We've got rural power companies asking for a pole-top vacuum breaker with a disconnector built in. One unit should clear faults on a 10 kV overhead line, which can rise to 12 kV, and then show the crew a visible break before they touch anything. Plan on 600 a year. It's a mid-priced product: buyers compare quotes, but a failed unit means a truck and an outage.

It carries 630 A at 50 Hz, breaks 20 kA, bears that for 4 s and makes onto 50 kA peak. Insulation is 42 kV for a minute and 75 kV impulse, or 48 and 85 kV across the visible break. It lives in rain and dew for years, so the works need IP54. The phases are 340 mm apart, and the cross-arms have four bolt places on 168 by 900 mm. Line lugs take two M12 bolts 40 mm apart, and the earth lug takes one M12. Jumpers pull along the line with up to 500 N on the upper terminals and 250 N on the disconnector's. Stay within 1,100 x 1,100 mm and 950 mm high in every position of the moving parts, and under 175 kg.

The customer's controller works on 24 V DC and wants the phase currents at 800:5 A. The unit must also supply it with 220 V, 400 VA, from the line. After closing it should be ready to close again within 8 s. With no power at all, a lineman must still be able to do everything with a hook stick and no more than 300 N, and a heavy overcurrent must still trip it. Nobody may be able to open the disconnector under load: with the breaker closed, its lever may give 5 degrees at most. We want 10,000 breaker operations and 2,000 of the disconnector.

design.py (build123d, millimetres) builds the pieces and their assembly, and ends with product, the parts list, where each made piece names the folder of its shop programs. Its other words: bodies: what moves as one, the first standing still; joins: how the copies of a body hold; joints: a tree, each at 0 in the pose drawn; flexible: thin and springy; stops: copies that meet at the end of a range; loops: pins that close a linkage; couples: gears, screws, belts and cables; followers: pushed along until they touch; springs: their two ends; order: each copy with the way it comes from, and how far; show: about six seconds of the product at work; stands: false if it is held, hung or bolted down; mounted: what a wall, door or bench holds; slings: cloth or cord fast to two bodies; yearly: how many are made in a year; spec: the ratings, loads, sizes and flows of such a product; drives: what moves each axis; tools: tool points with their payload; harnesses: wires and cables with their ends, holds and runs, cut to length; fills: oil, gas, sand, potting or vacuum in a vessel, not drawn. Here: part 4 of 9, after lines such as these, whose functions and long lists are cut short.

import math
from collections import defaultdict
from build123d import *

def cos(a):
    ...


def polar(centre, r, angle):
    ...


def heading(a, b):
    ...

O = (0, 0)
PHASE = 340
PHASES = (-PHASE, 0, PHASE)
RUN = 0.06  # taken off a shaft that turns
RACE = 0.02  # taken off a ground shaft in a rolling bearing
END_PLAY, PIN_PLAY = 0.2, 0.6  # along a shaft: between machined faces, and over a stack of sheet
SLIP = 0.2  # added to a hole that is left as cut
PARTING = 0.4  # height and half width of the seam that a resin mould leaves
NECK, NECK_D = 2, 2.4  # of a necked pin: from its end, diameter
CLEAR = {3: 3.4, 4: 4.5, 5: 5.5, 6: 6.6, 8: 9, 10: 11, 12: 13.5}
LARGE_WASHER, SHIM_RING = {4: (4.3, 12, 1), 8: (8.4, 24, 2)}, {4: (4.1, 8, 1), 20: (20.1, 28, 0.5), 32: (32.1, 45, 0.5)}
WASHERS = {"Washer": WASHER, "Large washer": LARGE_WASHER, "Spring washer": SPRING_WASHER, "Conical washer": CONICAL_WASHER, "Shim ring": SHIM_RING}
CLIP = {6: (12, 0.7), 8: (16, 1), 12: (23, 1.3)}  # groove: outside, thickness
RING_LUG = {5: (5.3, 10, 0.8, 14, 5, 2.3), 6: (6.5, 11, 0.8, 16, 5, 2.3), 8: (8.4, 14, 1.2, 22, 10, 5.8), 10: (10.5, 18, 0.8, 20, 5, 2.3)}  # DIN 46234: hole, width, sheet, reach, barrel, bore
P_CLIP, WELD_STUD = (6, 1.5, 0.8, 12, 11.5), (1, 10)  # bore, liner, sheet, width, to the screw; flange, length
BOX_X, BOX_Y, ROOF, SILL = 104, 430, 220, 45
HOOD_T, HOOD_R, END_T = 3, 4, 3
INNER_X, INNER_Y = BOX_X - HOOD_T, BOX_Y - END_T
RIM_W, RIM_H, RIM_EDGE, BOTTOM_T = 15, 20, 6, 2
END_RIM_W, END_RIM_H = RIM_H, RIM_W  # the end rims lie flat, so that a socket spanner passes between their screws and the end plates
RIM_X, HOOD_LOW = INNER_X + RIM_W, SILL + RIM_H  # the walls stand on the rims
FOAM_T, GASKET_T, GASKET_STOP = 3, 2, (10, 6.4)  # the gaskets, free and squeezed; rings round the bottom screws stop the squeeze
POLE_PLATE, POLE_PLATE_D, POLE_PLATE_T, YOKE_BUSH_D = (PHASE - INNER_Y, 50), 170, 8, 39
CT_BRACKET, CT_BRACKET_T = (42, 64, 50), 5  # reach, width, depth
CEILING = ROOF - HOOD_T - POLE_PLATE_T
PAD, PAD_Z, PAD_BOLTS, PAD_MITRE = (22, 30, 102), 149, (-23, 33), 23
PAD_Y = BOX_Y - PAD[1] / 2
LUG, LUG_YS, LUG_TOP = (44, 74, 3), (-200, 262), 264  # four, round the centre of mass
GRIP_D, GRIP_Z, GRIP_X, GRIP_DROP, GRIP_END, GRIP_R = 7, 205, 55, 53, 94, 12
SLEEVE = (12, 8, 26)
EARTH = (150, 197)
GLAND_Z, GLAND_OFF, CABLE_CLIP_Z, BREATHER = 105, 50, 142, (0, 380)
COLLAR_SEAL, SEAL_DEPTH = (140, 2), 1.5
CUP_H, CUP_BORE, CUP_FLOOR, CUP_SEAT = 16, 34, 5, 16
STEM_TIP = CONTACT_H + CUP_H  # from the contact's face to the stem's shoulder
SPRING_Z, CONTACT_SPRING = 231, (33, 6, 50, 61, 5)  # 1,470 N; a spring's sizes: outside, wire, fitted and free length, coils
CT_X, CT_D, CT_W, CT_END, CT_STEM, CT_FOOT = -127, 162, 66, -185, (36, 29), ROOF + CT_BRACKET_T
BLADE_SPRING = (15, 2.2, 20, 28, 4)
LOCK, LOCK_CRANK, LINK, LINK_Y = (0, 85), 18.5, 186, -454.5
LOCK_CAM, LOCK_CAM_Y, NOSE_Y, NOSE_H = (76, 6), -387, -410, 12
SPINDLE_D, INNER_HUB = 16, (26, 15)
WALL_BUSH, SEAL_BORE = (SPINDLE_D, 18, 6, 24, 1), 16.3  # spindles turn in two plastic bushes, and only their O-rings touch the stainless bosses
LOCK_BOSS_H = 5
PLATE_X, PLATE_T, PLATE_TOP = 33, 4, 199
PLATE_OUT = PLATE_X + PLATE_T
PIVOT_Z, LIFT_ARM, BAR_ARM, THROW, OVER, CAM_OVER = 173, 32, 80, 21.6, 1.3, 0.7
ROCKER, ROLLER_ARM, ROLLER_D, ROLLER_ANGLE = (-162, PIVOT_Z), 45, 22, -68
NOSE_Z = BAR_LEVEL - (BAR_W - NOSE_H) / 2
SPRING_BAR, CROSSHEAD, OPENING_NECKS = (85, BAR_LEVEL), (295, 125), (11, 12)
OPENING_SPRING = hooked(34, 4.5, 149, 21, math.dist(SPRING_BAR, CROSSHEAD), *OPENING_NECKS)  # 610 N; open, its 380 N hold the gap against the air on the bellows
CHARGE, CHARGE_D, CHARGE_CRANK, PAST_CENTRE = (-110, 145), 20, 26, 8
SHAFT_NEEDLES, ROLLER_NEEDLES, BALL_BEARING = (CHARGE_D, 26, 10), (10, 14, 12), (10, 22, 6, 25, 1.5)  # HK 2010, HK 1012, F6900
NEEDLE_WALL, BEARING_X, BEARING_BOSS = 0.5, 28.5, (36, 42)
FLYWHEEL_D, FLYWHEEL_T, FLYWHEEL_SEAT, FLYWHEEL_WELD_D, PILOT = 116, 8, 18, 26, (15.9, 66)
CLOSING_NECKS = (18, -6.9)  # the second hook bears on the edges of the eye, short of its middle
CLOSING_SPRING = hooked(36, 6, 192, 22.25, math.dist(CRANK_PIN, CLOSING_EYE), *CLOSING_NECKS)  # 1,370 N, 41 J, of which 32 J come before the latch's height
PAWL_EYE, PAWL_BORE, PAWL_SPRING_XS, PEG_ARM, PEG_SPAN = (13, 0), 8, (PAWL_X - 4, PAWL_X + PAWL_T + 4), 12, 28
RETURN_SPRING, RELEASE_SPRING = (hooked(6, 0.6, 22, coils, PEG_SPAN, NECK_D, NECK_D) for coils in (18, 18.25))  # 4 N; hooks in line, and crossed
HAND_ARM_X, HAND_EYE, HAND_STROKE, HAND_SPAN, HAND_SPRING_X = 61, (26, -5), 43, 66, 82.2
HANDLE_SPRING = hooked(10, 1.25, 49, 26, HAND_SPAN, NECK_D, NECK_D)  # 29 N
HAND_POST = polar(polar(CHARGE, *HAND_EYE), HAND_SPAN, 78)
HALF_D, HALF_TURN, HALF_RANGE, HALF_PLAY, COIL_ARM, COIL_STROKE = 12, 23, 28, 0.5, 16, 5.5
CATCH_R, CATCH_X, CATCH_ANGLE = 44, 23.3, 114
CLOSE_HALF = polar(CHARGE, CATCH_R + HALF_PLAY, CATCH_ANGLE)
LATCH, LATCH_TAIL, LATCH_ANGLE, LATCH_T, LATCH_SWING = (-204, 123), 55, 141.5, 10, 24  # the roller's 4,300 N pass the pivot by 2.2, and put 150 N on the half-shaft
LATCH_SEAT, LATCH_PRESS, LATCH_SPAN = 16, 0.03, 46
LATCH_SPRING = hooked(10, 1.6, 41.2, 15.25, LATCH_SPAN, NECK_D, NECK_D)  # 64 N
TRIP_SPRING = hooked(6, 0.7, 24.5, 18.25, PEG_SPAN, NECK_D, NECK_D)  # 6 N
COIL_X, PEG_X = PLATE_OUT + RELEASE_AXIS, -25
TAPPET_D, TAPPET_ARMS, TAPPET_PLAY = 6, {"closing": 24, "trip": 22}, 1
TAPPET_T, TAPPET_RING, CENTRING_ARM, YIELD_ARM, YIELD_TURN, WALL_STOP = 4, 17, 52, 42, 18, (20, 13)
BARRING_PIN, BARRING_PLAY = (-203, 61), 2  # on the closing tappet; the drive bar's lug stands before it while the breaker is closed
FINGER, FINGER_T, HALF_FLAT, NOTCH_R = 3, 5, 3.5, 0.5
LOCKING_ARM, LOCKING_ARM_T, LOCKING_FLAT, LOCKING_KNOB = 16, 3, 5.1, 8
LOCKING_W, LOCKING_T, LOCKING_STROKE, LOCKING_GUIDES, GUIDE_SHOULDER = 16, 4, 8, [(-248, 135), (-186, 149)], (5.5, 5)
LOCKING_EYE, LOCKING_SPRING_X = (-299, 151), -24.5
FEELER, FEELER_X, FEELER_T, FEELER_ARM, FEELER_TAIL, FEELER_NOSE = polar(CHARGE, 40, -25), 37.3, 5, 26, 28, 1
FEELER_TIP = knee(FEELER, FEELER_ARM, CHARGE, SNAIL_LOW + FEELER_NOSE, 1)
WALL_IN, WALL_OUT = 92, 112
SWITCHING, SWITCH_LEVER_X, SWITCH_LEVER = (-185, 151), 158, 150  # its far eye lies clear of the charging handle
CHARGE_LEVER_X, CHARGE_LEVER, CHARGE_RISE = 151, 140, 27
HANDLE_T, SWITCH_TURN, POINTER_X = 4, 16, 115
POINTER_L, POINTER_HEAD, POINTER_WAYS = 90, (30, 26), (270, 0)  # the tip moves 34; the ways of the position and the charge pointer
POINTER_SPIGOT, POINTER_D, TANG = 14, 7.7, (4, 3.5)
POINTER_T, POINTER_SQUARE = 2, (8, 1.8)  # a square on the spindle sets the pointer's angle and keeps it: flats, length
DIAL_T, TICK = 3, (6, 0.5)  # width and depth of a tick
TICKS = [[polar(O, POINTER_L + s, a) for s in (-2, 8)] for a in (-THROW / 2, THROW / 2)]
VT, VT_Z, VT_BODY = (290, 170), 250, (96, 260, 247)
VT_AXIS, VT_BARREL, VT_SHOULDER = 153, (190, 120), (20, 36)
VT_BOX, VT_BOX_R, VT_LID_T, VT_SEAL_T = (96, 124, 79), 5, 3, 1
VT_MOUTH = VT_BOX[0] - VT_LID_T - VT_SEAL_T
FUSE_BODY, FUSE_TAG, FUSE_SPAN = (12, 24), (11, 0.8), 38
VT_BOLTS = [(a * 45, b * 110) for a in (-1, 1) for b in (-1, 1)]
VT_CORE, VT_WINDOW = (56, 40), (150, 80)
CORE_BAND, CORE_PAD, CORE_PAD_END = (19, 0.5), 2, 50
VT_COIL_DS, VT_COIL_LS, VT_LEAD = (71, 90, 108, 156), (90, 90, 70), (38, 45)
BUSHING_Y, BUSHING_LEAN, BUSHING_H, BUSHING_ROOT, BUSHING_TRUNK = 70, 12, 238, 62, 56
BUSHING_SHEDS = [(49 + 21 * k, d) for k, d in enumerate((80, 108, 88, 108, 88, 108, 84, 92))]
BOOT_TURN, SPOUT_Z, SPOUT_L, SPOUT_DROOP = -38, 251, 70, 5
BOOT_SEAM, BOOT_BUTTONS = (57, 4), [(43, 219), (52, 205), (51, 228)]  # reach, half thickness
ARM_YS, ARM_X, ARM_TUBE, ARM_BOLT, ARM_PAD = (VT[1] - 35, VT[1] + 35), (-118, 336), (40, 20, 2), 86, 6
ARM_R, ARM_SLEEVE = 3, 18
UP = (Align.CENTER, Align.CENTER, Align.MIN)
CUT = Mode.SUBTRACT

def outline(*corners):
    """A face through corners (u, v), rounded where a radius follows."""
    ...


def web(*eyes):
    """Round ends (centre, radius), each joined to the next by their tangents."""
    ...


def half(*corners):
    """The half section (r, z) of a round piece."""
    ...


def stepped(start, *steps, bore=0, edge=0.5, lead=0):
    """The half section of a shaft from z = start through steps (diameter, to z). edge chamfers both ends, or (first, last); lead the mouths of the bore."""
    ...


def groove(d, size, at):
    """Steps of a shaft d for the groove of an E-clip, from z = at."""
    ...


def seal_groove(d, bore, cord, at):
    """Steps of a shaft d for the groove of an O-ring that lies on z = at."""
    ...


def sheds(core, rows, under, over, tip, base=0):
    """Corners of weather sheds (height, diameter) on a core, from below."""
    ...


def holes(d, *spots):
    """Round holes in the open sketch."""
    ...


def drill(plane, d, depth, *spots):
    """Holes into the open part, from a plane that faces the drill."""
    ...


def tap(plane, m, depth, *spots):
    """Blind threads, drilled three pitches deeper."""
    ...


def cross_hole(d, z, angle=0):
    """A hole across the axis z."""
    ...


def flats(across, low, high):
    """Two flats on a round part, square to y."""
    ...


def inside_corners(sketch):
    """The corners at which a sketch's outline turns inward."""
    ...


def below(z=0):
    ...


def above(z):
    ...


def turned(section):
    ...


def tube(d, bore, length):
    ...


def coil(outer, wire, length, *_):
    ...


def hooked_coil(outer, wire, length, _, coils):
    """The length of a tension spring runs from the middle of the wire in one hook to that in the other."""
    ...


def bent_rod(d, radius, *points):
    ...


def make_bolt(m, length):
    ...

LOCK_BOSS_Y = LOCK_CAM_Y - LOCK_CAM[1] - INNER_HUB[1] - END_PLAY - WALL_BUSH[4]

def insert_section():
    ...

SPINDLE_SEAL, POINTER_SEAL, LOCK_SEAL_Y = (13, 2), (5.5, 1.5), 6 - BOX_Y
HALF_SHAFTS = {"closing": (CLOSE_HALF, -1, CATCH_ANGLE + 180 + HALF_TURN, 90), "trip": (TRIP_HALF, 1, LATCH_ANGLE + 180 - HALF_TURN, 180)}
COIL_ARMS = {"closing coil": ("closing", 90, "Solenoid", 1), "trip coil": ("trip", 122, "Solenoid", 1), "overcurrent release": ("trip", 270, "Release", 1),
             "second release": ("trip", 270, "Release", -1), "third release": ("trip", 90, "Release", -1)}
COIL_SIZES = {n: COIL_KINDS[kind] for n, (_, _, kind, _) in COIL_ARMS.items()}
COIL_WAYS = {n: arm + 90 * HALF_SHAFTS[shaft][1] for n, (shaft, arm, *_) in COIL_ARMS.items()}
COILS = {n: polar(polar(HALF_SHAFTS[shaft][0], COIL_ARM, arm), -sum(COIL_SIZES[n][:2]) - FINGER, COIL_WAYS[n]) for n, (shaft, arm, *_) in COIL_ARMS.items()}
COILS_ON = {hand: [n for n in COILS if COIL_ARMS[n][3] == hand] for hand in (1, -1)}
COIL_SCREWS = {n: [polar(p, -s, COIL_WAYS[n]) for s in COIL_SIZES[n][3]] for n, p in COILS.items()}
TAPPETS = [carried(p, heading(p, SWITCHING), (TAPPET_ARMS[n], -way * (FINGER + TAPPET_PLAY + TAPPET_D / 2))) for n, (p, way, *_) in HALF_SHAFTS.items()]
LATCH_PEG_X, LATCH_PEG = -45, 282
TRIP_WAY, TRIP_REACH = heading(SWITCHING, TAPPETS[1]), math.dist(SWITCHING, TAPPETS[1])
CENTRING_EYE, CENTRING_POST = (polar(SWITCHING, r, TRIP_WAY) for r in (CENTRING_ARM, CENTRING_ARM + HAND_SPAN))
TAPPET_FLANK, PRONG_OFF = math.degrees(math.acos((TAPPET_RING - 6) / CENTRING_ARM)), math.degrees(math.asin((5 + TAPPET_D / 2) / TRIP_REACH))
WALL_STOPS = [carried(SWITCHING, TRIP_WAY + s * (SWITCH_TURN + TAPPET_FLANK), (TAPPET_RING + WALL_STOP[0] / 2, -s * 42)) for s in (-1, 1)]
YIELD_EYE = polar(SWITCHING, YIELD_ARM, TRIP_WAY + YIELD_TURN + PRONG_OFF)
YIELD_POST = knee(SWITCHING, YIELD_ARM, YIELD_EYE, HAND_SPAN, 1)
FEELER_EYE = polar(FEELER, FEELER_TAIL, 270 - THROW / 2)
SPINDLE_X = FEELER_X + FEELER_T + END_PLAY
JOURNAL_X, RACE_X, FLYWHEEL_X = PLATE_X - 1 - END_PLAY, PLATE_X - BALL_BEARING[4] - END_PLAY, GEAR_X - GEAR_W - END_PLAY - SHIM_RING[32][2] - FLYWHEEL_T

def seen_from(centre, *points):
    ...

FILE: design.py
def make_latch_shaft():
    with BuildPart() as shaft:
        revolve(stepped(LATCH_PEG_X - 6, (10 - RUN, -JOURNAL_X), (20, -LATCH_T / 2), (LATCH_SEAT + LATCH_PRESS, LATCH_T / 2), (LATCH_SEAT - 0.3, JOURNAL_X), (10 - RUN, PLATE_OUT + 2)), Axis.Z)
        cross_hole(4, LATCH_PEG_X, LATCH_PEG)
    return shaft.part


FINGER_CLIP_X = COIL_X + FINGER_T / 2 + END_PLAY
LEVER_SEAT = (HALF_FLAT, COIL_X - FINGER_T / 2 - NOTCH_R, FINGER_CLIP_X + 4)  # a flat: height above the axis, from, to
HALF_FLATS = {"closing": {"notch": (0, CATCH_X - 1, BEARING_X + 1), "seat of the lever": LEVER_SEAT, "seat of the locking arm": (LOCKING_FLAT, -RACE_X - 1, LOCKING_ARM_T + NOTCH_R - RACE_X)},
              "trip": {"notch": (0, -LATCH_T / 2 - 1, LATCH_T / 2 + 1), "seat of the lever": LEVER_SEAT, "seat of the release lever": (HALF_FLAT, -LEVER_SEAT[2], -LEVER_SEAT[1])}}


def half_shaft_section(name):
    d, left_clip = 10 - RACE, -FINGER_CLIP_X - CLIP[8][1]
    start = (-FINGER_CLIP_X - 3, *groove(d, 8, left_clip)) if name == "trip" else (-PLATE_OUT - 1,)
    return stepped(*start, (d, -RACE_X), (HALF_D, RACE_X), *groove(d, 8, FINGER_CLIP_X), (d, FINGER_CLIP_X + 3))


def half_shaft(name):
    """Its flats look toward +x."""
    _, _, flat, peg = HALF_SHAFTS[name]
    with BuildPart() as shaft:
        revolve(half_shaft_section(name), Axis.Z)
        for height, start, end in HALF_FLATS[name].values():
            extrude(Plane.XZ * outline((height, start, NOTCH_R), (HALF_D, start), (HALF_D, end), (height, end, NOTCH_R)), HALF_D, both=True, mode=CUT)
        cross_hole(4, PEG_X, peg - flat)
    return shaft.part


def make_closing_half_shaft():
    return half_shaft("closing")


def make_trip_half_shaft():
    return half_shaft("trip")


def flatted_bore(d, height, angle, play=SLIP):
    with BuildSketch() as bore:
        Circle((d + play) / 2)
        with Locations(Rot(0, 0, angle) * Pos(height + 0.03, 0)):
            Rectangle(d, d, align=(Align.MIN, Align.CENTER), mode=CUT)
    return bore.sketch


def release_lever(name, hand=1, idle=0):
    """It has an arm for each solenoid on its side, and on the right one for the handle."""
    place, _, flat, _ = HALF_SHAFTS[name]
    arms = [(TAPPET_ARMS[name] + 4, heading(place, SWITCHING))] if hand > 0 else []
    arms += [(COIL_ARM + 2, arm) for shaft, arm, _, on in COIL_ARMS.values() if (shaft, on) == (name, hand)]
    with BuildPart() as lever:
        with BuildSketch() as face:
            Circle(9)
            for arm in arms:
                add(web((O, FINGER), (polar(O, *arm), FINGER)))
            fillet(inside_corners(face), 1)
            add([flatted_bore(10, HALF_FLAT, flat + turn) for turn in {0, idle}], mode=CUT)
        extrude(amount=FINGER_T / 2, both=True)
    return lever.part


def make_closing_lever():
    return release_lever("closing")


def make_trip_lever():
    return release_lever("trip")


def make_release_lever():  # the dog in its bore takes the half-shaft along; when coil or handle trip, it stays behind and adds no inertia
    return release_lever("trip", -1, HALF_RANGE)


def make_locking_arm():
    knob = (0, -LOCKING_ARM)
    with BuildPart() as arm:
        with BuildSketch() as face:
            Circle(9.5)
            add(web((O, 6), (knob, 2.2)))
            with Locations(knob):
                Circle(LOCKING_KNOB / 2)
            fillet(inside_corners(face), 1)
            add(flatted_bore(HALF_D, LOCKING_FLAT, HALF_SHAFTS["closing"][2]), mode=CUT)
        extrude(amount=LOCKING_ARM_T)
    return arm.part


def make_locking_bar():
    """The closing half-shaft pushes its horn toward the interlock cam, which stops its nose unless the blades are home."""
    nose, low, high = LOCK_CAM_Y + 1.2, NOSE_Z - NOSE_H / 2, NOSE_Z + NOSE_H / 2
    horn, top = CLOSE_HALF[0] - LOCKING_KNOB / 2, CLOSE_HALF[1] - LOCKING_ARM + 3
    (_, near), (_, far) = LOCKING_GUIDES
    (ear, eye), w = LOCKING_EYE, LOCKING_W / 2
    with BuildPart() as bar:
        with BuildSketch():
            add(outline((nose, low, 1), (nose + 24, low, 6), (ear + 11, near - w, 6), (-234, near - w, 20), (-184, far - w, 20), (horn - 20, far - w, 6), (horn, far + w, 6),
                        (horn, top, 1), (horn - 8, top, 1), (horn - 10, far + w, 4), (-186, far + w, 20), (-236, near + w, 20), (-252, near + w, 2), (-256, near + 2, 2),
                        (ear + 5, near + 2, 2), (ear + 5, eye + 5, 4), (ear - 5, eye + 5, 4), (ear - 5, near, 4), (nose + 20, high, 4), (nose, high, 1)))
            with Locations(*[polar(p, LOCKING_STROKE / 2, 0) for p in LOCKING_GUIDES]):
                SlotCenterToCenter(LOCKING_STROKE, GUIDE_SHOULDER[0] + SLIP, mode=CUT)
            holes(4, LOCKING_EYE)
        extrude(amount=LOCKING_T)
    return bar.part


def make_tappet_lever():
    """Its long arm carries the trip pin, and swings between the stops on the wall."""
    trip, eye, post = seen_from(SWITCHING, TAPPETS[1], CENTRING_EYE, YIELD_POST)
    with BuildPart() as lever:
        with BuildSketch():
            add(web((eye, 6), (O, TAPPET_RING), (post, 6)))
            holes(INNER_HUB[0] + SLIP, O)
            holes(TAPPET_D, trip)
            holes(4, eye, post)
        extrude(amount=TAPPET_T)
    return lever.part


def make_closing_tappet():
    """A spring holds its fork against the trip pin, and gives way if the interlock bars the closing half-shaft, or the drive bar its tail."""
    closing, eye, tail = seen_from(SWITCHING, TAPPETS[0], YIELD_EYE, BARRING_PIN)
    with BuildPart() as lever:
        with BuildSketch() as face:
            add(web((O, 13), ((closing[0] - 1, -2), 6), (closing, 6)))
            add(web((polar(O, YIELD_ARM, TRIP_WAY - PRONG_OFF), 5), (O, 5), (eye, 5)))
            add(web((O, 10), (tail, 7)))
            fillet(inside_corners(face), 2)
            holes(SPINDLE_D, O)
            holes(TAPPET_D, closing, tail)
            holes(4, eye)
        extrude(amount=TAPPET_T)
    return lever.part


def make_feeler():
    tip, eye = seen_from(FEELER, FEELER_TIP, FEELER_EYE)
    with BuildPart() as feeler:
        with BuildSketch() as face:
            add(web((tip, FEELER_NOSE), (polar(tip, 7, heading(O, tip) + 115), 3), (O, 8.5), (eye, 4)))
            fillet(inside_corners(face), 1)
            holes(4, eye)
        extrude(amount=FEELER_T)
        with BuildSketch():
            Circle((POINTER_D + SLIP) / 2)
            Rectangle(2 * POINTER_D, TANG[0] + SLIP, mode=Mode.INTERSECT)
        extrude(amount=FEELER_T, mode=CUT)
    return feeler.part


def make_contact_spring():
    return coil(*CONTACT_SPRING)


def make_opening_spring():
    return hooked_coil(*OPENING_SPRING)


def make_closing_spring():
    return hooked_coil(*CLOSING_SPRING)


def make_return_spring():
    return hooked_coil(*RETURN_SPRING)


def make_release_spring():
    return hooked_coil(*RELEASE_SPRING)


def make_trip_spring():
    return hooked_coil(*TRIP_SPRING)


def make_latch_spring():
    return hooked_coil(*LATCH_SPRING)


def make_handle_spring():
    return hooked_coil(*HANDLE_SPRING)


def make_blade_spring():
    return coil(*BLADE_SPRING)


# ---------------------------------------------------------------- handles and pointers
SEAL_X = (WALL_IN + WALL_OUT) / 2
TAPPET_HUB_X, HAND_HUB_X = WALL_IN - END_PLAY - INNER_HUB[1] / 2, HAND_ARM_X + 6 + INNER_HUB[1] / 2
SHAFT_CLIP_X, SPINDLE_CLIP_X = (WALL_IN - END_PLAY - CLIP[size][1] for size in (12, 6))
CLOSING_TAPPET_X = TAPPET_HUB_X - INNER_HUB[1] / 2 - TAPPET_T - END_PLAY
TAPPET_CLIP_X = CLOSING_TAPPET_X - END_PLAY - CLIP[12][1]

def handle_shaft(d, start, clip_x, hub_x, lever_x):
    with BuildPart() as shaft:
        revolve(stepped(start, *groove(d, 12, clip_x), *seal_groove(d, *SPINDLE_SEAL, SEAL_X), (d, WALL_OUT + END_PLAY), (22, 123), (SPINDLE_D, 145), (36, lever_x), (12, lever_x + HANDLE_T)), Axis.Z)
        cross_hole(5, hub_x, 90)
    return shaft.part


def make_charging_spindle():  # its play lets it line up with the charging shaft's pilot
    return handle_shaft(SPINDLE_D - 0.15, PILOT[1] + 1, SHAFT_CLIP_X, HAND_HUB_X, CHARGE_LEVER_X)


def make_switching_spindle():
    return handle_shaft(SPINDLE_D - RUN, TAPPET_CLIP_X - 2, TAPPET_CLIP_X, TAPPET_HUB_X, SWITCH_LEVER_X)


def handle(*eyes):
    with BuildPart() as lever:
        with BuildSketch() as face:
            for x in eyes:
                add(web((O, 19), ((x, 0), 9)))
                with Locations((x, 0)):
                    Circle(16)
            fillet(inside_corners(face), 10)
            holes(22, *[(x, 0) for x in eyes])
            holes(12 + SLIP, O)
        extrude(amount=HANDLE_T)
    return lever.part


def make_charging_handle():
    return handle(CHARGE_LEVER)


def make_switching_handle():
    return handle(-SWITCH_LEVER, SWITCH_LEVER)


def pointer_spindle_blank():
    d, end = POINTER_D, POINTER_X + POINTER_SQUARE[1]
    with BuildPart() as spindle:
        revolve(stepped(PLATE_X + 0.5, (4 - RUN, SPINDLE_X - TANG[1]), *groove(d, 6, SPINDLE_CLIP_X), *seal_groove(d, *POINTER_SEAL, SEAL_X), (d, WALL_OUT + END_PLAY), (12, end)), Axis.Z)
        tap(above(end), 4, 8)
    return spindle.part


def make_pointer_spindle():
    """It rocks in its O-ring and drives by a tang, and so takes up the offset between the mechanism and the wall."""
    across, length = POINTER_SQUARE
    with BuildPart() as spindle:
        add(pointer_spindle_blank())
        flats(TANG[0], SPINDLE_X - TANG[1], SPINDLE_X)
        with BuildSketch(above(POINTER_X)):
            Circle(across)
            Rectangle(across, across, mode=CUT)
        extrude(amount=length, mode=CUT)
    return spindle.part


def make_pointer():
    with BuildPart() as pointer:
        with BuildSketch():
            Circle(8)
            barb = [(0, 5), (POINTER_L - POINTER_HEAD[0], 5, 1), (POINTER_L - POINTER_HEAD[0], POINTER_HEAD[1] / 2, 1)]
            add(outline(*[(c[0], -c[1], *c[2:]) for c in barb], (POINTER_L, 0, 1), *barb[::-1]))
            Rectangle(POINTER_SQUARE[0] + SLIP, POINTER_SQUARE[0] + SLIP, rotation=THROW / 2, mode=CUT)
        extrude(amount=POINTER_T)
    return pointer.part


def make_dial():  # its ticks are closed and open, or charged and spent
    with BuildPart() as dial:
        with BuildSketch():
            Circle(11)
            flank = [(0, 8), (POINTER_L - 45, 8, 10), (POINTER_L - 15, 26, 10), (POINTER_L + 14, 26, 5)]
            add(outline(*[(c[0], -c[1], *c[2:]) for c in flank], *flank[::-1]))
            holes(POINTER_SPIGOT + SLIP, O)
        extrude(amount=DIAL_T)
        with BuildSketch(above(DIAL_T)):
            for ends in TICKS:
                add(web(*[(p, TICK[0] / 2) for p in ends]))
        extrude(amount=-TICK[1], mode=CUT)
    return dial.part


# ---------------------------------------------------------------- voltage transformer
BUSHINGS = [Pos(0, s * BUSHING_Y, VT_BODY[2]) * Rot(-s * BUSHING_LEAN, 0, 0) for s in (-1, 1)]
SPOUT = Pos(0, 0, SPOUT_Z) * Rot(0, 90 + SPOUT_DROOP, 0)
VT_CORE_Z = VT_AXIS - (VT_CORE[1] + VT_WINDOW[1]) / 2
VT_LEAD_Y = VT_COIL_LS[0] / 2 + 2.48  # the studs bear on the winding's ends
FUSE_STUD = (VT_LEAD_Y - FUSE_SPAN, VT_LEAD[1])  # a screw that is cast in by its head
VT_LID_SCREWS = [(y, VT_BOX[2] - 8) for y in (-20, 20)] + [(0, 9)]
VT_GLANDS, VT_DRAIN, VT_FLOOR = [(76, -16), (76, 16)], (73, -49), VT_BOX[0] - 34
LEAD_SEAT, BUSHING_TERMINAL = BUSHING_H + 8, (20, 32)
VT_PLATE_T = VT_Z - ROOF - ARM_PAD - ARM_TUBE[1]


def make_vt_core():  # one half of a cut core
    (w, build), (y, z) = VT_CORE, VT_WINDOW
    with BuildPart() as core:
        with BuildSketch(Plane.YZ):
            RectangleRounded(y + 2 * build, z + 2 * build, build + 5)
            RectangleRounded(y, z, 5, mode=CUT)
            split(bisect_by=Plane.YZ)
        extrude(amount=w / 2, both=True)
    return core.part


def core_ring(outside, inside, width):
    """A ring whose faces lie so far outside the back of the core, and inside it."""
    build, (y, z) = VT_CORE[1], VT_WINDOW
    with BuildPart() as ring:
        with BuildSketch(Plane.YZ):
            for grow, mode in ((build + outside, Mode.ADD), (build - inside, CUT)):
                RectangleRounded(y + 2 * grow, z + 2 * grow, grow + 5, mode=mode)
        extrude(amount=width / 2, both=True)
    return ring.part


def make_core_band():  # draws the lapped faces of the halves together
    return core_ring(CORE_BAND[1], 0, CORE_BAND[0])


def make_core_pad():  # tape round the core where it is bare, which gives as the resin shrinks
    w, build = VT_CORE
    with BuildPart() as pad:
        add(core_ring(CORE_PAD, build + CORE_PAD, w + 2 * CORE_PAD))
        fillet([e for e in pad.edges() if abs(e.center().X) > 1], CORE_PAD)
        add([core_ring(0, build, w), make_core_band()], mode=CUT)
        Box(2 * w, 2 * CORE_PAD_END, VT_BODY[2], align=UP, mode=CUT)
        drill(below(-VT_CORE_Z), CORE_PIN[0], CORE_PIN[2])
    return pad.part


def vt_coil(k):
    return turned(stepped(-VT_COIL_LS[k] / 2, (VT_COIL_DS[k + 1], VT_COIL_LS[k] / 2), bore=VT_COIL_DS[k], edge=0))


def make_vt_secondary():
    return vt_coil(0)


def make_vt_barrier():
    return vt_coil(1)


def make_vt_primary():
    return vt_coil(2)


# The near bushing's rod is seen from the middle of the coils
BUSHING_FOOT, ROD_LOW, BUSHING_THREAD, SECONDARY_THREAD = (-BUSHING_Y, VT_BODY[2] - VT_AXIS), VT_COIL_DS[3] / 2 - 8, 20, 20
BUSHING_ROD = (8, 12, *[(0, *polar(BUSHING_FOOT, h, 90 + BUSHING_LEAN)) for h in (LEAD_SEAT - BUSHING_TERMINAL[1] / 2, (ROD_LOW - BUSHING_FOOT[1]) / cos(BUSHING_LEAN))], (0, -VT_COIL_LS[2] / 2, ROD_LOW))
SECONDARY_ROD = (5, 8, (VT_FLOOR + SECONDARY_THREAD, 0, VT_LEAD[1]), (VT_LEAD[0], 0, VT_LEAD[1]), (VT_LEAD[0], 0, VT_AXIS))


def make_bushing_rod():
    return bent_rod(*BUSHING_ROD)


def bushing_terminal_section(bore=0):
    d, h = BUSHING_TERMINAL
    return stepped(-h, (d, 10 - h), (d - 4, 15 - h), (d, 0), bore=bore, edge=(0, 0.5))


def make_bushing_terminal():  # screwed onto the rod and cast in; it takes the lead's bolt
    return turned(bushing_terminal_section(BUSHING_ROD[0]))


def make_secondary_stud():
    return bent_rod(*SECONDARY_ROD)


CORE_PIN = (6, 0, VT_CORE_Z - VT_WINDOW[1] / 2 - VT_CORE[1] - CORE_BAND[1])


def make_core_earth_pin():  # earths the core once, to the plate under it
    return tube(*CORE_PIN)


def make_lid_insert():
    return turned(stepped(-8, (5, 0), bore=4, edge=0))


def vt_inserts():
    coils = Pos(0, 0, VT_AXIS) * Rot(90, 0, 0)
    cast_in = {"secondary": coils * make_vt_secondary(), "barrier": coils * make_vt_barrier(), "primary": coils * make_vt_primary(), "earth_pin": make_core_earth_pin()}
    cast_in |= {f"terminal_{k}": b * Pos(0, 0, LEAD_SEAT) * turned(bushing_terminal_section()) for k, b in enumerate(BUSHINGS, 1)}
    cast_in |= {f"lid_insert_{k}": Plane.YZ.offset(VT_MOUTH) * Pos(*p) * make_lid_insert() for k, p in enumerate(VT_LID_SCREWS, 1)}
    cast_in["fuse_stud"] = side(FUSE_STUD, VT_FLOOR - 5, hand=-1) * make_bolt(5, 25)
    cast_in |= {"band": Pos(0, 0, VT_CORE_Z) * make_core_band(), "pad": Pos(0, 0, VT_CORE_Z) * make_core_pad()}
    for k, (s, turn) in enumerate(((-1, Rot(0, 0, 0)), (1, Rot(0, 0, 180))), 1):
        cast_in |= {f"core_{k}": Pos(0, 0, VT_CORE_Z) * turn * make_vt_core(), f"rod_{k}": Pos(0, 0, VT_AXIS) * turn * make_bushing_rod(), f"stud_{k}": Pos(0, s * VT_LEAD_Y) * make_secondary_stud()}
    return cast_in | {f"insert_{k}": Pos(*p) * turned(insert_section()) for k, p in enumerate(VT_BOLTS, 1)}


def vt_outline(grow=0):
    y, z = VT_BODY[1] / 2 + grow, VT_BODY[2] + grow
    flank = [(y, 0), (y, z - VT_SHOULDER[1], 22), (y - VT_SHOULDER[0], z - 9, 10), (BUSHING_Y / 2 - 10, z + 6, 10)]
    return Plane.YZ * outline(*flank, *[(-c[0], *c[1:]) for c in flank[::-1]])


def bushing_section():
    root, trunk, (first, _) = BUSHING_ROOT / 2, BUSHING_TRUNK / 2, BUSHING_SHEDS[0]
    return half((0, -25), (root, -25), (root, first - 2.5, 2), *sheds(BUSHING_TRUNK, BUSHING_SHEDS, 2.5, 10, 3)[1:], (trunk, 213, 2), (22, 218, 2), (22, BUSHING_H, 3), (0, BUSHING_H))


def bushing_seam():
    """The mould's seam runs on from the body, up the root and over the back of each shed but the last."""
    root, trunk, (first, _) = BUSHING_ROOT / 2 + PARTING, BUSHING_TRUNK / 2 + PARTING, BUSHING_SHEDS[0]
    flank = [(root, -10), (root, first)]
    for (z, d), (following, _) in zip(BUSHING_SHEDS, BUSHING_SHEDS[1:]):
        flank += [(d / 2 - 1.5, z), (d / 2 - 1.5, z + 2.2 + PARTING), (trunk, z + 10 + PARTING), (trunk, following)]
    return Plane.YZ * outline(*flank, *[(-r, z) for r, z in flank[::-1]])


def terminal_box_outline():
    y, z = VT_BOX[1] / 2, VT_BOX[2]
    return outline((-y, 1, 1), (y, 1, 1), (y, z, VT_BOX_R), (-y, z, VT_BOX_R))


def make_vt_body():
    w = VT_BODY[0]
    with BuildPart() as body:
        extrude(vt_outline(), w / 2, both=True)
        fillet([e for e in body.edges() if abs(e.center().X) > 1 and e.center().Z > 1], 7)
        with Locations(*BUSHINGS):
            add(turned(bushing_section()))
        fillet(body.edges(Select.NEW), 5)
        for seam in (vt_outline(PARTING), *[b * bushing_seam() for b in BUSHINGS]):
            extrude(seam, PARTING, both=True)
        r, y = VT_BARREL[0] / 2, VT_BARREL[1] / 2
        revolve(Pos(0, 0, VT_AXIS) * outline((0, -y), (r, -y, 8), (r, y, 8), (0, y)), Axis((0, 0, VT_AXIS), (0, 1, 0)))
        for s in (-1, 1):  # feet
            extrude(Plane.XZ.offset(s * (VT_BOLTS[1][1] - 2)) * outline((-61, 0), (61, 0), (61, 41, 4), (w / 2 - 2, 54), (2 - w / 2, 54), (-61, 41, 4)), 14, both=True)
        extrude(Plane.YZ * terminal_box_outline(), VT_MOUTH)
        with BuildSketch(Plane.YZ.offset(VT_MOUTH)):
            with Locations((0, VT_BOX[2] / 2)):
                RectangleRounded(VT_BOX[1] - 10, VT_BOX[2] - 10, 5)
            for y, z in VT_LID_SCREWS:
                holes(12, (y, z))
        extrude(amount=VT_FLOOR - VT_MOUTH, mode=CUT)
        drill(Plane.YZ.offset(VT_MOUTH), 5, 8, *VT_LID_SCREWS)
        drill(above(5), 12.3, 4, *VT_GLANDS)  # gland hole M12
        drill(above(5), 4, 4, VT_DRAIN)
        for room in vt_inserts().values():
            add(room, mode=CUT)
    return body.part


def lid_outline():
    with BuildSketch() as face:
        add(terminal_box_outline())
        holes(CLEAR[4], *VT_LID_SCREWS)
    return face.sketch


def make_vt_lid():
    with BuildPart() as lid:
        extrude(lid_outline(), VT_LID_T)
    return lid.part


def make_lid_gasket():
    with BuildPart() as gasket:
        with BuildSketch():
            add(lid_outline())
            with Locations((0, (VT_BOX[2] + 1) / 2)):
                RectangleRounded(VT_BOX[1] - 12, VT_BOX[2] - 34, 5, mode=CUT)
            holes(SHIM_RING[4][1] + SLIP, *VT_LID_SCREWS)  # for the rings that stop its squeeze
        extrude(amount=VT_SEAL_T * FOAM_T / GASKET_T)
    return gasket.part


def make_boot():
    (rim, d), (reach, t) = BUSHING_SHEDS[-1], BOOT_SEAM
    with BuildPart() as boot:
        revolve(Rot(0, 0, 180) * half((0, rim - 6), (51, rim - 6, 3), (51, rim + 3.5, 5), (32, rim + 14, 3), (32, rim + 25, 6), (26, rim + 30, 3), (26, 279, 7), (0, 281)), Axis.Z)
        with Locations(SPOUT):
            Cone(20, 11, SPOUT_L, align=UP)
        fillet(boot.edges(Select.NEW), 4)
        extrude(Plane.XZ * outline((20, rim - 5), (reach, rim - 5, 3), (reach, SPOUT_Z - 5), (20, SPOUT_Z - 5)), t, both=True)  # the buttoned seam
        with Locations(*[Plane.XZ * Pos(*p) for p in BOOT_BUTTONS]):
            add(turned(half((0, -t - 2.5), (4, -t - 2.5, 2), (4, t + 2.5, 2), (0, t + 2.5))))
        revolve(half((0, rim - 6), (d / 2 - 2, rim - 6), (d / 2 - 2, rim - 1.7), (d / 2, rim - 1.7), (d / 2, rim + 1.7), (28.5, rim + 11.5), (28.5, rim + 23, 3), (23, rim + 28), (23, 275, 4), (0, 277)), Axis.Z, mode=CUT)
        with Locations(SPOUT):
            Cone(17, 9, SPOUT_L, align=UP, mode=CUT)
    return boot.part


def make_vt_arm():
    w, h, t = ARM_TUBE
    with BuildPart() as arm:
        with BuildSketch(Plane.YZ.offset(ARM_X[0])), Locations((0, h / 2)):
            RectangleRounded(w, h, ARM_R)
            RectangleRounded(w - 2 * t, h - 2 * t, ARM_R - t, mode=CUT)
        extrude(amount=ARM_X[1] - ARM_X[0])
        for d, depth in ((CLEAR[12], h), (ARM_SLEEVE + 1, t)):
            drill(below(), d, depth, (-ARM_BOLT, 0), (ARM_BOLT, 0))
    return arm.part


def make_vt_plate():
    with BuildPart() as plate:
        with BuildSketch():
            RectangleRounded(122, VT_BODY[1] - 6, 5)
            holes(CLEAR[10], *VT_BOLTS)
        extrude(amount=VT_PLATE_T)
    return plate.part


# ---------------------------------------------------------------- places, in the order of assembly
PLACES, BODIES, JOINS, SPRINGS, JOINTS, LOOPS, STOPS, FOLLOWERS, SLINGS, ORDER = defaultdict(list), defaultdict(list, frame=[]), [], [], [], [], [], [], [], []
X, Y, Z = Vector(1, 0, 0), Vector(0, 1, 0), Vector(0, 0, 1)
FLIP = Rot(180, 0, 0)
PLAIN, LOCKED, SPRUNG = ("Washer",), ("Washer", "Spring washer"), ("Conical washer",)  # what lies under a head or nut; screws with none go in with thread lock
HOOKED = {"Opening spring": (OPENING_SPRING, OPENING_NECKS[0]), "Closing spring": (CLOSING_SPRING, CLOSING_NECKS[0]),
          "Return spring": (RETURN_SPRING, NECK_D), "Release spring": (RELEASE_SPRING, NECK_D), "Trip spring": (TRIP_SPRING, NECK_D),
          "Latch spring": (LATCH_SPRING, NECK_D), "Handle spring": (HANDLE_SPRING, NECK_D)}


def front(p, y, turn=0):
    """A place (x, z) of the disconnector; the piece's z points to the viewer."""
    return Plane((p[0], y, p[1]), X, -Y).location * Rot(0, 0, turn)


def side(p, x, turn=0, hand=1):
    """A place (y, z) of the mechanism; the piece's z points to the right, or with hand -1 to the left."""
    return Plane((x, *p), Y, X).location * Rot(0, 0, turn) * (FLIP if hand < 0 else Pos())


def lift(z):
    return Pos(0, 0, z)


def spot(place, *xyz):
    return (place * Pos(*xyz)).position


def fit(steps, piece, places, *path, body="frame", join=None, **how):
    """Places copies of a piece and adds their step. path leads from the place outward; a number is a move along the piece's own z."""
    copies, moves = [], defaultdict(list)
    for place in places if isinstance(places, list) else [places]:
        PLACES[piece].append(place)
        copies.append(f"{piece}-{len(PLACES[piece])}")
        moves[tuple(tuple(round(c, 3) for c in (m if isinstance(m, Vector) else Plane(place).z_dir * m)) for m in path)].append(copies[-1])
    steps += [{"put": put, **({"path": way} if way else {}), **how} for way, put in moves.items()]
    BODIES[body] += copies
    if join:
        JOINS.extend([copy, other, join[0]] for copy in copies for other in join[1:])
    return copies if isinstance(places, list) else copies[0]


def with_last(steps, piece, place, **words):
    """A further part of a bought unit."""
    copy = fit([], piece, place, **words)
    steps[-1]["put"].append(copy)
    return copy


def bring(steps, name, group, *path, **how):
    steps += [{"group": name, "steps": group}, {"put": ["@" + name], "path": [tuple(m) for m in path], **how}]


def washers(steps, m, faces, path, body, under):
    """Lays washers on the faces, and gives the places on top of them."""
    for kind in under:
        fit(steps, f"{kind} M{m}", faces, *path, body=body)
        faces = [f * lift(WASHERS[kind][m][2]) for f in faces]
    return faces


def bolt(steps, m, length, faces, *path, body="frame", under=SPRUNG):
    return fit(steps, f"Bolt M{m}x{length}", washers(steps, m, faces, path, body, under), *path, body=body)


def nut(steps, m, faces, *path, body="frame", kind="Nut", under=SPRUNG):
    return fit(steps, f"{kind} M{m}", washers(steps, m, faces, path, body, under), *path, body=body)


def ring_lug(steps, m, face, on, **words):
    """Lays a wire's lug on a face, its barrel toward +x. Gives the place on top of it, and the wire's end."""
    _, _, t, reach, _, bore = RING_LUG[m]
    lug = fit(steps, f"Ring lug M{m}", face, 30)
    return face * lift(t), {"on": on, "drawn": lug, "by": f"ring M{m}", "at": spot(face, reach, 0, bore / 2 + t), "out": Plane(face).x_dir, **words}


def clip(steps, size, place, *path, body="frame", on=None):
    return fit(steps, f"Clip {size}", place, Plane(place).x_dir * -CLIP[size][0], *path, body=body, join=("snap", on))


def clevis(steps, grip, place, body, pin_path=(60,), clip_path=(), piece=None):
    """A pin through a fork whose middle is place; its head lies toward +z."""
    pin = fit(steps, piece or f"Clevis pin {round(grip + 4)}", place * lift(grip / 2) * FLIP, *[m if isinstance(m, Vector) else -m for m in pin_path], body=body)
    clip(steps, 8, place * FLIP * lift(grip / 2 + PIN_PLAY), *clip_path, body=body, on=pin)
    return pin


def hook(steps, piece, x, a, b, *path, crossed_last=False):
    """A tension spring in the plane x, from a moving pin to a fixed one, each (body, place). Its first hook swivels, so its length counts from that pin's middle."""
    (_, wire, length, _, coils), neck = HOOKED[piece]
    start = Vector(x, *a[1])
    way = (Vector(x, *b[1]) - start).normalized()
    copy = fit(steps, piece, Plane(start - way * (neck + wire) / 2, X if coils % 1 and not crossed_last else way.cross(X), way).location, *path, body=b[0])
    SPRINGS.append({"copy": copy, "from": [a[0], start], "to": [b[0], start + way * length]})
    return copy


def necked(steps, length, p, x, into, hand=1, **words):
    """Presses a pin in so far that its neck lies in the plane x."""
    fit(steps, f"Necked pin 4x{length}", side(p, x + hand * (NECK - length), hand=hand), 20, join=("press", into), **words)


def needle_bearing(steps, size, place, into, way, **words):
    drawn_cup = fit(steps, f"Needle cup {size}", place, way, join=("press", into), **words)
    with_last(steps, f"Needles {size}", place, **words)
    return drawn_cup


def hinge(name, on, at, axis, span=None, **words):
    JOINTS.append({"name": name, "type": "hinge", "on": on, "moves": name, "at": at, "axis": axis, **({"range": span} if span else {}), **words})


def slide(name, on, at, axis, span, **words):
    JOINTS.append({"name": name, "type": "slide", "on": on, "moves": name, "at": at, "axis": axis, "range": span, **words})


def follow(joint, toward, *between):
    FOLLOWERS.append({"joint": joint, "between": between, "toward": toward})


def stop(joint, at, *between):
    STOPS.append({"joint": joint, "at": at, "between": between})


def peg(centre, x, angle):
    return side(centre, x, angle) * Rot(0, 90, 0) * lift(PEG_ARM + NECK - 20)


def plate_bearings(steps, plate, hand):
    """Their flanges lie inside the side plate, where the shafts' shoulders keep them in."""
    def seat(p):
        return side(p, hand * PLATE_X, hand=-hand)

    for piece, p in (("Rocker bush", ROCKER), ("Bush 10", LATCH)):
        fit(steps, piece, seat(p), 30, join=("press", plate))
    for name, (p, *_) in HALF_SHAFTS.items():
        fit(steps, "Bearing outer ring", seat(p), 30, join=("glue", plate))  # retaining compound in a reamed seat
        with_last(steps, "Bearing inner ring", seat(p), body=f"{name} half-shaft")
    place = side(CHARGE, hand * BEARING_X, hand=hand)
    needle_bearing(steps, 20, place * lift(SHAFT_NEEDLES[2] / 2), fit(steps, "Bearing boss", place, -30, join=("press", plate)), -30)


def plate_solenoids(steps, hand):
    for name in COILS_ON[hand]:
        kind, way = COIL_ARMS[name][2], Vector(0, *polar(O, 1, COIL_WAYS[name]))
        place = coil_places[name] = Plane((hand * COIL_X, *COILS[name]), X * hand, way).location
        seats = [side(p, hand * PLATE_X, hand=-hand) for p in COIL_SCREWS[name]]
        if kind == "Solenoid":
            fit(steps, "Spacer M3x8", [side(p, hand * PLATE_OUT, hand=hand) for p in COIL_SCREWS[name]], 30)
        solenoids[name] = fit(steps, kind, place, X * hand * 40)
        plungers[name] = with_last(steps, f"{kind} plunger", place, body=name)
        if kind == "Solenoid":
            fit(steps, "Screw M3x16", washers(steps, 3, seats, [30], "frame", LOCKED), 30)
        else:
            fit(steps, "Screw M4x8", seats, 30)
        slide(name, "frame", place.position, way, [0, COIL_SIZES[name][1] + COIL_STROKE])


def contact_head(steps, face, stem, **words):
    """Brazes cup, support and contact onto a stem that lies under the contact's face."""
    contact_cup = fit(steps, "Contact cup", face * lift(-STEM_TIP), 30, join=("braze", stem), **words)
    support = fit(steps, "Contact support", face * lift(CUP_FLOOR - STEM_TIP), 30, join=("braze", contact_cup), **words)
    return fit(steps, "Contact", face * FLIP, -30, join=("braze", contact_cup, support), **words)


# The box is welded (TIG)
hood = fit(ORDER, "Hood", Pos())
on_hood = ("weld", hood)
pole_plates = fit(ORDER, "Pole plate", [Pos(0, y, CEILING) if y < 0 else Pos(0, y, CEILING + POLE_PLATE_T) * FLIP for y in PHASES], Z * -200, join=on_hood)
WEBS = [y + s * (CT_BRACKET[1] - CT_BRACKET_T) / 2 for y in PHASES for s in (-1, 1)]
for x, turn, ys in ((-INNER_X, Rot(0, 0, 0), WEBS), (INNER_X, Rot(0, 180, 0), PHASES)):
    for y in ys:
        fit(ORDER, "Gusset", front((x, CEILING), y) * turn, Z * -200, join=(*on_hood, pole_plates[round(y / PHASE) + 1]))
    fit(ORDER, "Gusset", [front((x, ROOF - HOOD_T), y) * turn for y in ARM_YS], Z * -200, join=on_hood)
handle_boss = fit(ORDER, "Handle boss", side(SWITCHING, BOX_X), 40, join=on_hood)
for p, turn in zip((ROCKER, FEELER), POINTER_WAYS):
    boss = fit(ORDER, "Pointer boss", side(p, BOX_X), 40, join=on_hood)
    fit(ORDER, "Dial", side(p, WALL_OUT - DIAL_T, turn), 40, join=("weld", boss))
wall_stops = fit(ORDER, "Wall stop", [side(p, INNER_X, hand=-1) for p in WALL_STOPS], 10, Z * -200, join=on_hood)
fit(ORDER, "Spring stud", [side(p, 0) for p in (HAND_POST, CENTRING_POST)], -20, Z * -200, join=on_hood)
ends = [fit(ORDER, name, Rot(0, 0, a) * Pos(0, -BOX_Y), Y * s * 50, join=(*on_hood, pole_plates[1 + s])) for name, a, s in (("Near end plate", 0, -1), ("Far end plate", 180, 1))]
lock_boss = fit(ORDER, "Interlock boss", front(LOCK, -BOX_Y), 80, join=("weld", ends[0]))
side_rims = fit(ORDER, "Side rim", [Rot(0, 0, a) * Pos(RIM_X - RIM_W / 2, 0, SILL) for a in (180, 0)], -70, join=(*on_hood, *ends))
for s, end, name in zip((-1, 1), ends, ("near carrying handle", "far carrying handle")):
    fit(ORDER, "End rim", Rot(0, 0, 90 - 90 * s) * Pos(0, INNER_Y - END_RIM_W / 2, SILL), -70, join=("weld", end, *side_rims))
    fit(ORDER, "Frame pad", Pos(-BOX_X - PAD[0] / 2, s * PAD_Y, PAD_Z), X * -40, join=(*on_hood, end))
    fit(ORDER, "Lifting lug", [side((y, LUG_TOP), s * (BOX_X + LUG[2] / 2) - LUG[2] / 2) for y in LUG_YS], X * s * 40, join=on_hood)
    group, axis = [], Pos(0, s * (BOX_Y + SLEEVE[0] / 2), GRIP_Z)
    fit(group, "Carrying handle", axis, body=name)
    fit(group, "Handle sleeve", [axis * Rot(0, a, 0) * lift(GRIP_END - SLEEVE[2]) for a in (-90, 90)], 40, join=("weld", end))
    bring(ORDER, name, group, Y * s * 60)
    hinge(name, "frame", axis.position, X * s, [0, 90], slack=True)
fit(ORDER, "CT bracket", [Pos(-BOX_X, y, CT_FOOT) for y in PHASES], X * -40, join=on_hood)
fit(ORDER, "Arm pad", [Pos(s * ARM_BOLT, y, ROOF) for s in (-1, 1) for y in ARM_YS], 60, join=on_hood)
earth_stud = fit(ORDER, "Earth stud", side(EARTH, BOX_X), 40, join=on_hood)
nut(ORDER, 12, [side(EARTH, BOX_X + 3)], 40, under=LOCKED)
for y, plate in zip(PHASES, pole_plates):
    fit(ORDER, "Bush 35", Pos(0, y, CEILING + POLE_PLATE_T), 70, join=("press", plate))
group = []
charging_boss = fit(group, "Charging boss", side(CHARGE, BOX_X))
for steps, p, boss in ((group, CHARGE, charging_boss), (ORDER, SWITCHING, handle_boss)):
    fit(steps, "Bush 16", side(p, WALL_OUT - WALL_BUSH[4]), 20, join=("press", boss))
    fit(steps, "Bush 16", side(p, WALL_IN + WALL_BUSH[4], hand=-1), 30, Z * -170, join=("press", boss))
fit(group, "O ring 32", side(CHARGE, BOX_X + SEAL_DEPTH / 2), -30)
bring(ORDER, "charging boss", group, X * 40)
fit(ORDER, "Slotted nut M25", side(CHARGE, INNER_X, hand=-1), 20, Z * -170)
fit(ORDER, "Bush 16", front(LOCK, -BOX_Y - LOCK_BOSS_H), 50, join=("press", lock_boss))
fit(ORDER, "Bush 16", front(LOCK, LOCK_BOSS_Y) * FLIP, 20, Z * -120, join=("press", lock_boss))
cable_clips = []
for y in PHASES:
    place = side((y - P_CLIP[4], CABLE_CLIP_Z), -BOX_X - WELD_STUD[0], 180, -1)
    fit(ORDER, "Weld stud", place, 30, join=on_hood)
    band = fit(ORDER, "P-clip", place, 30)
    cable_clips.append(with_last(ORDER, "P-clip liner", place, join=("snap", band)))
    nut(ORDER, 5, [place * lift(2 * P_CLIP[2])], 30, under=LOCKED[1:])

# Poles
envelopes, terminals, through_bars = [], [], []
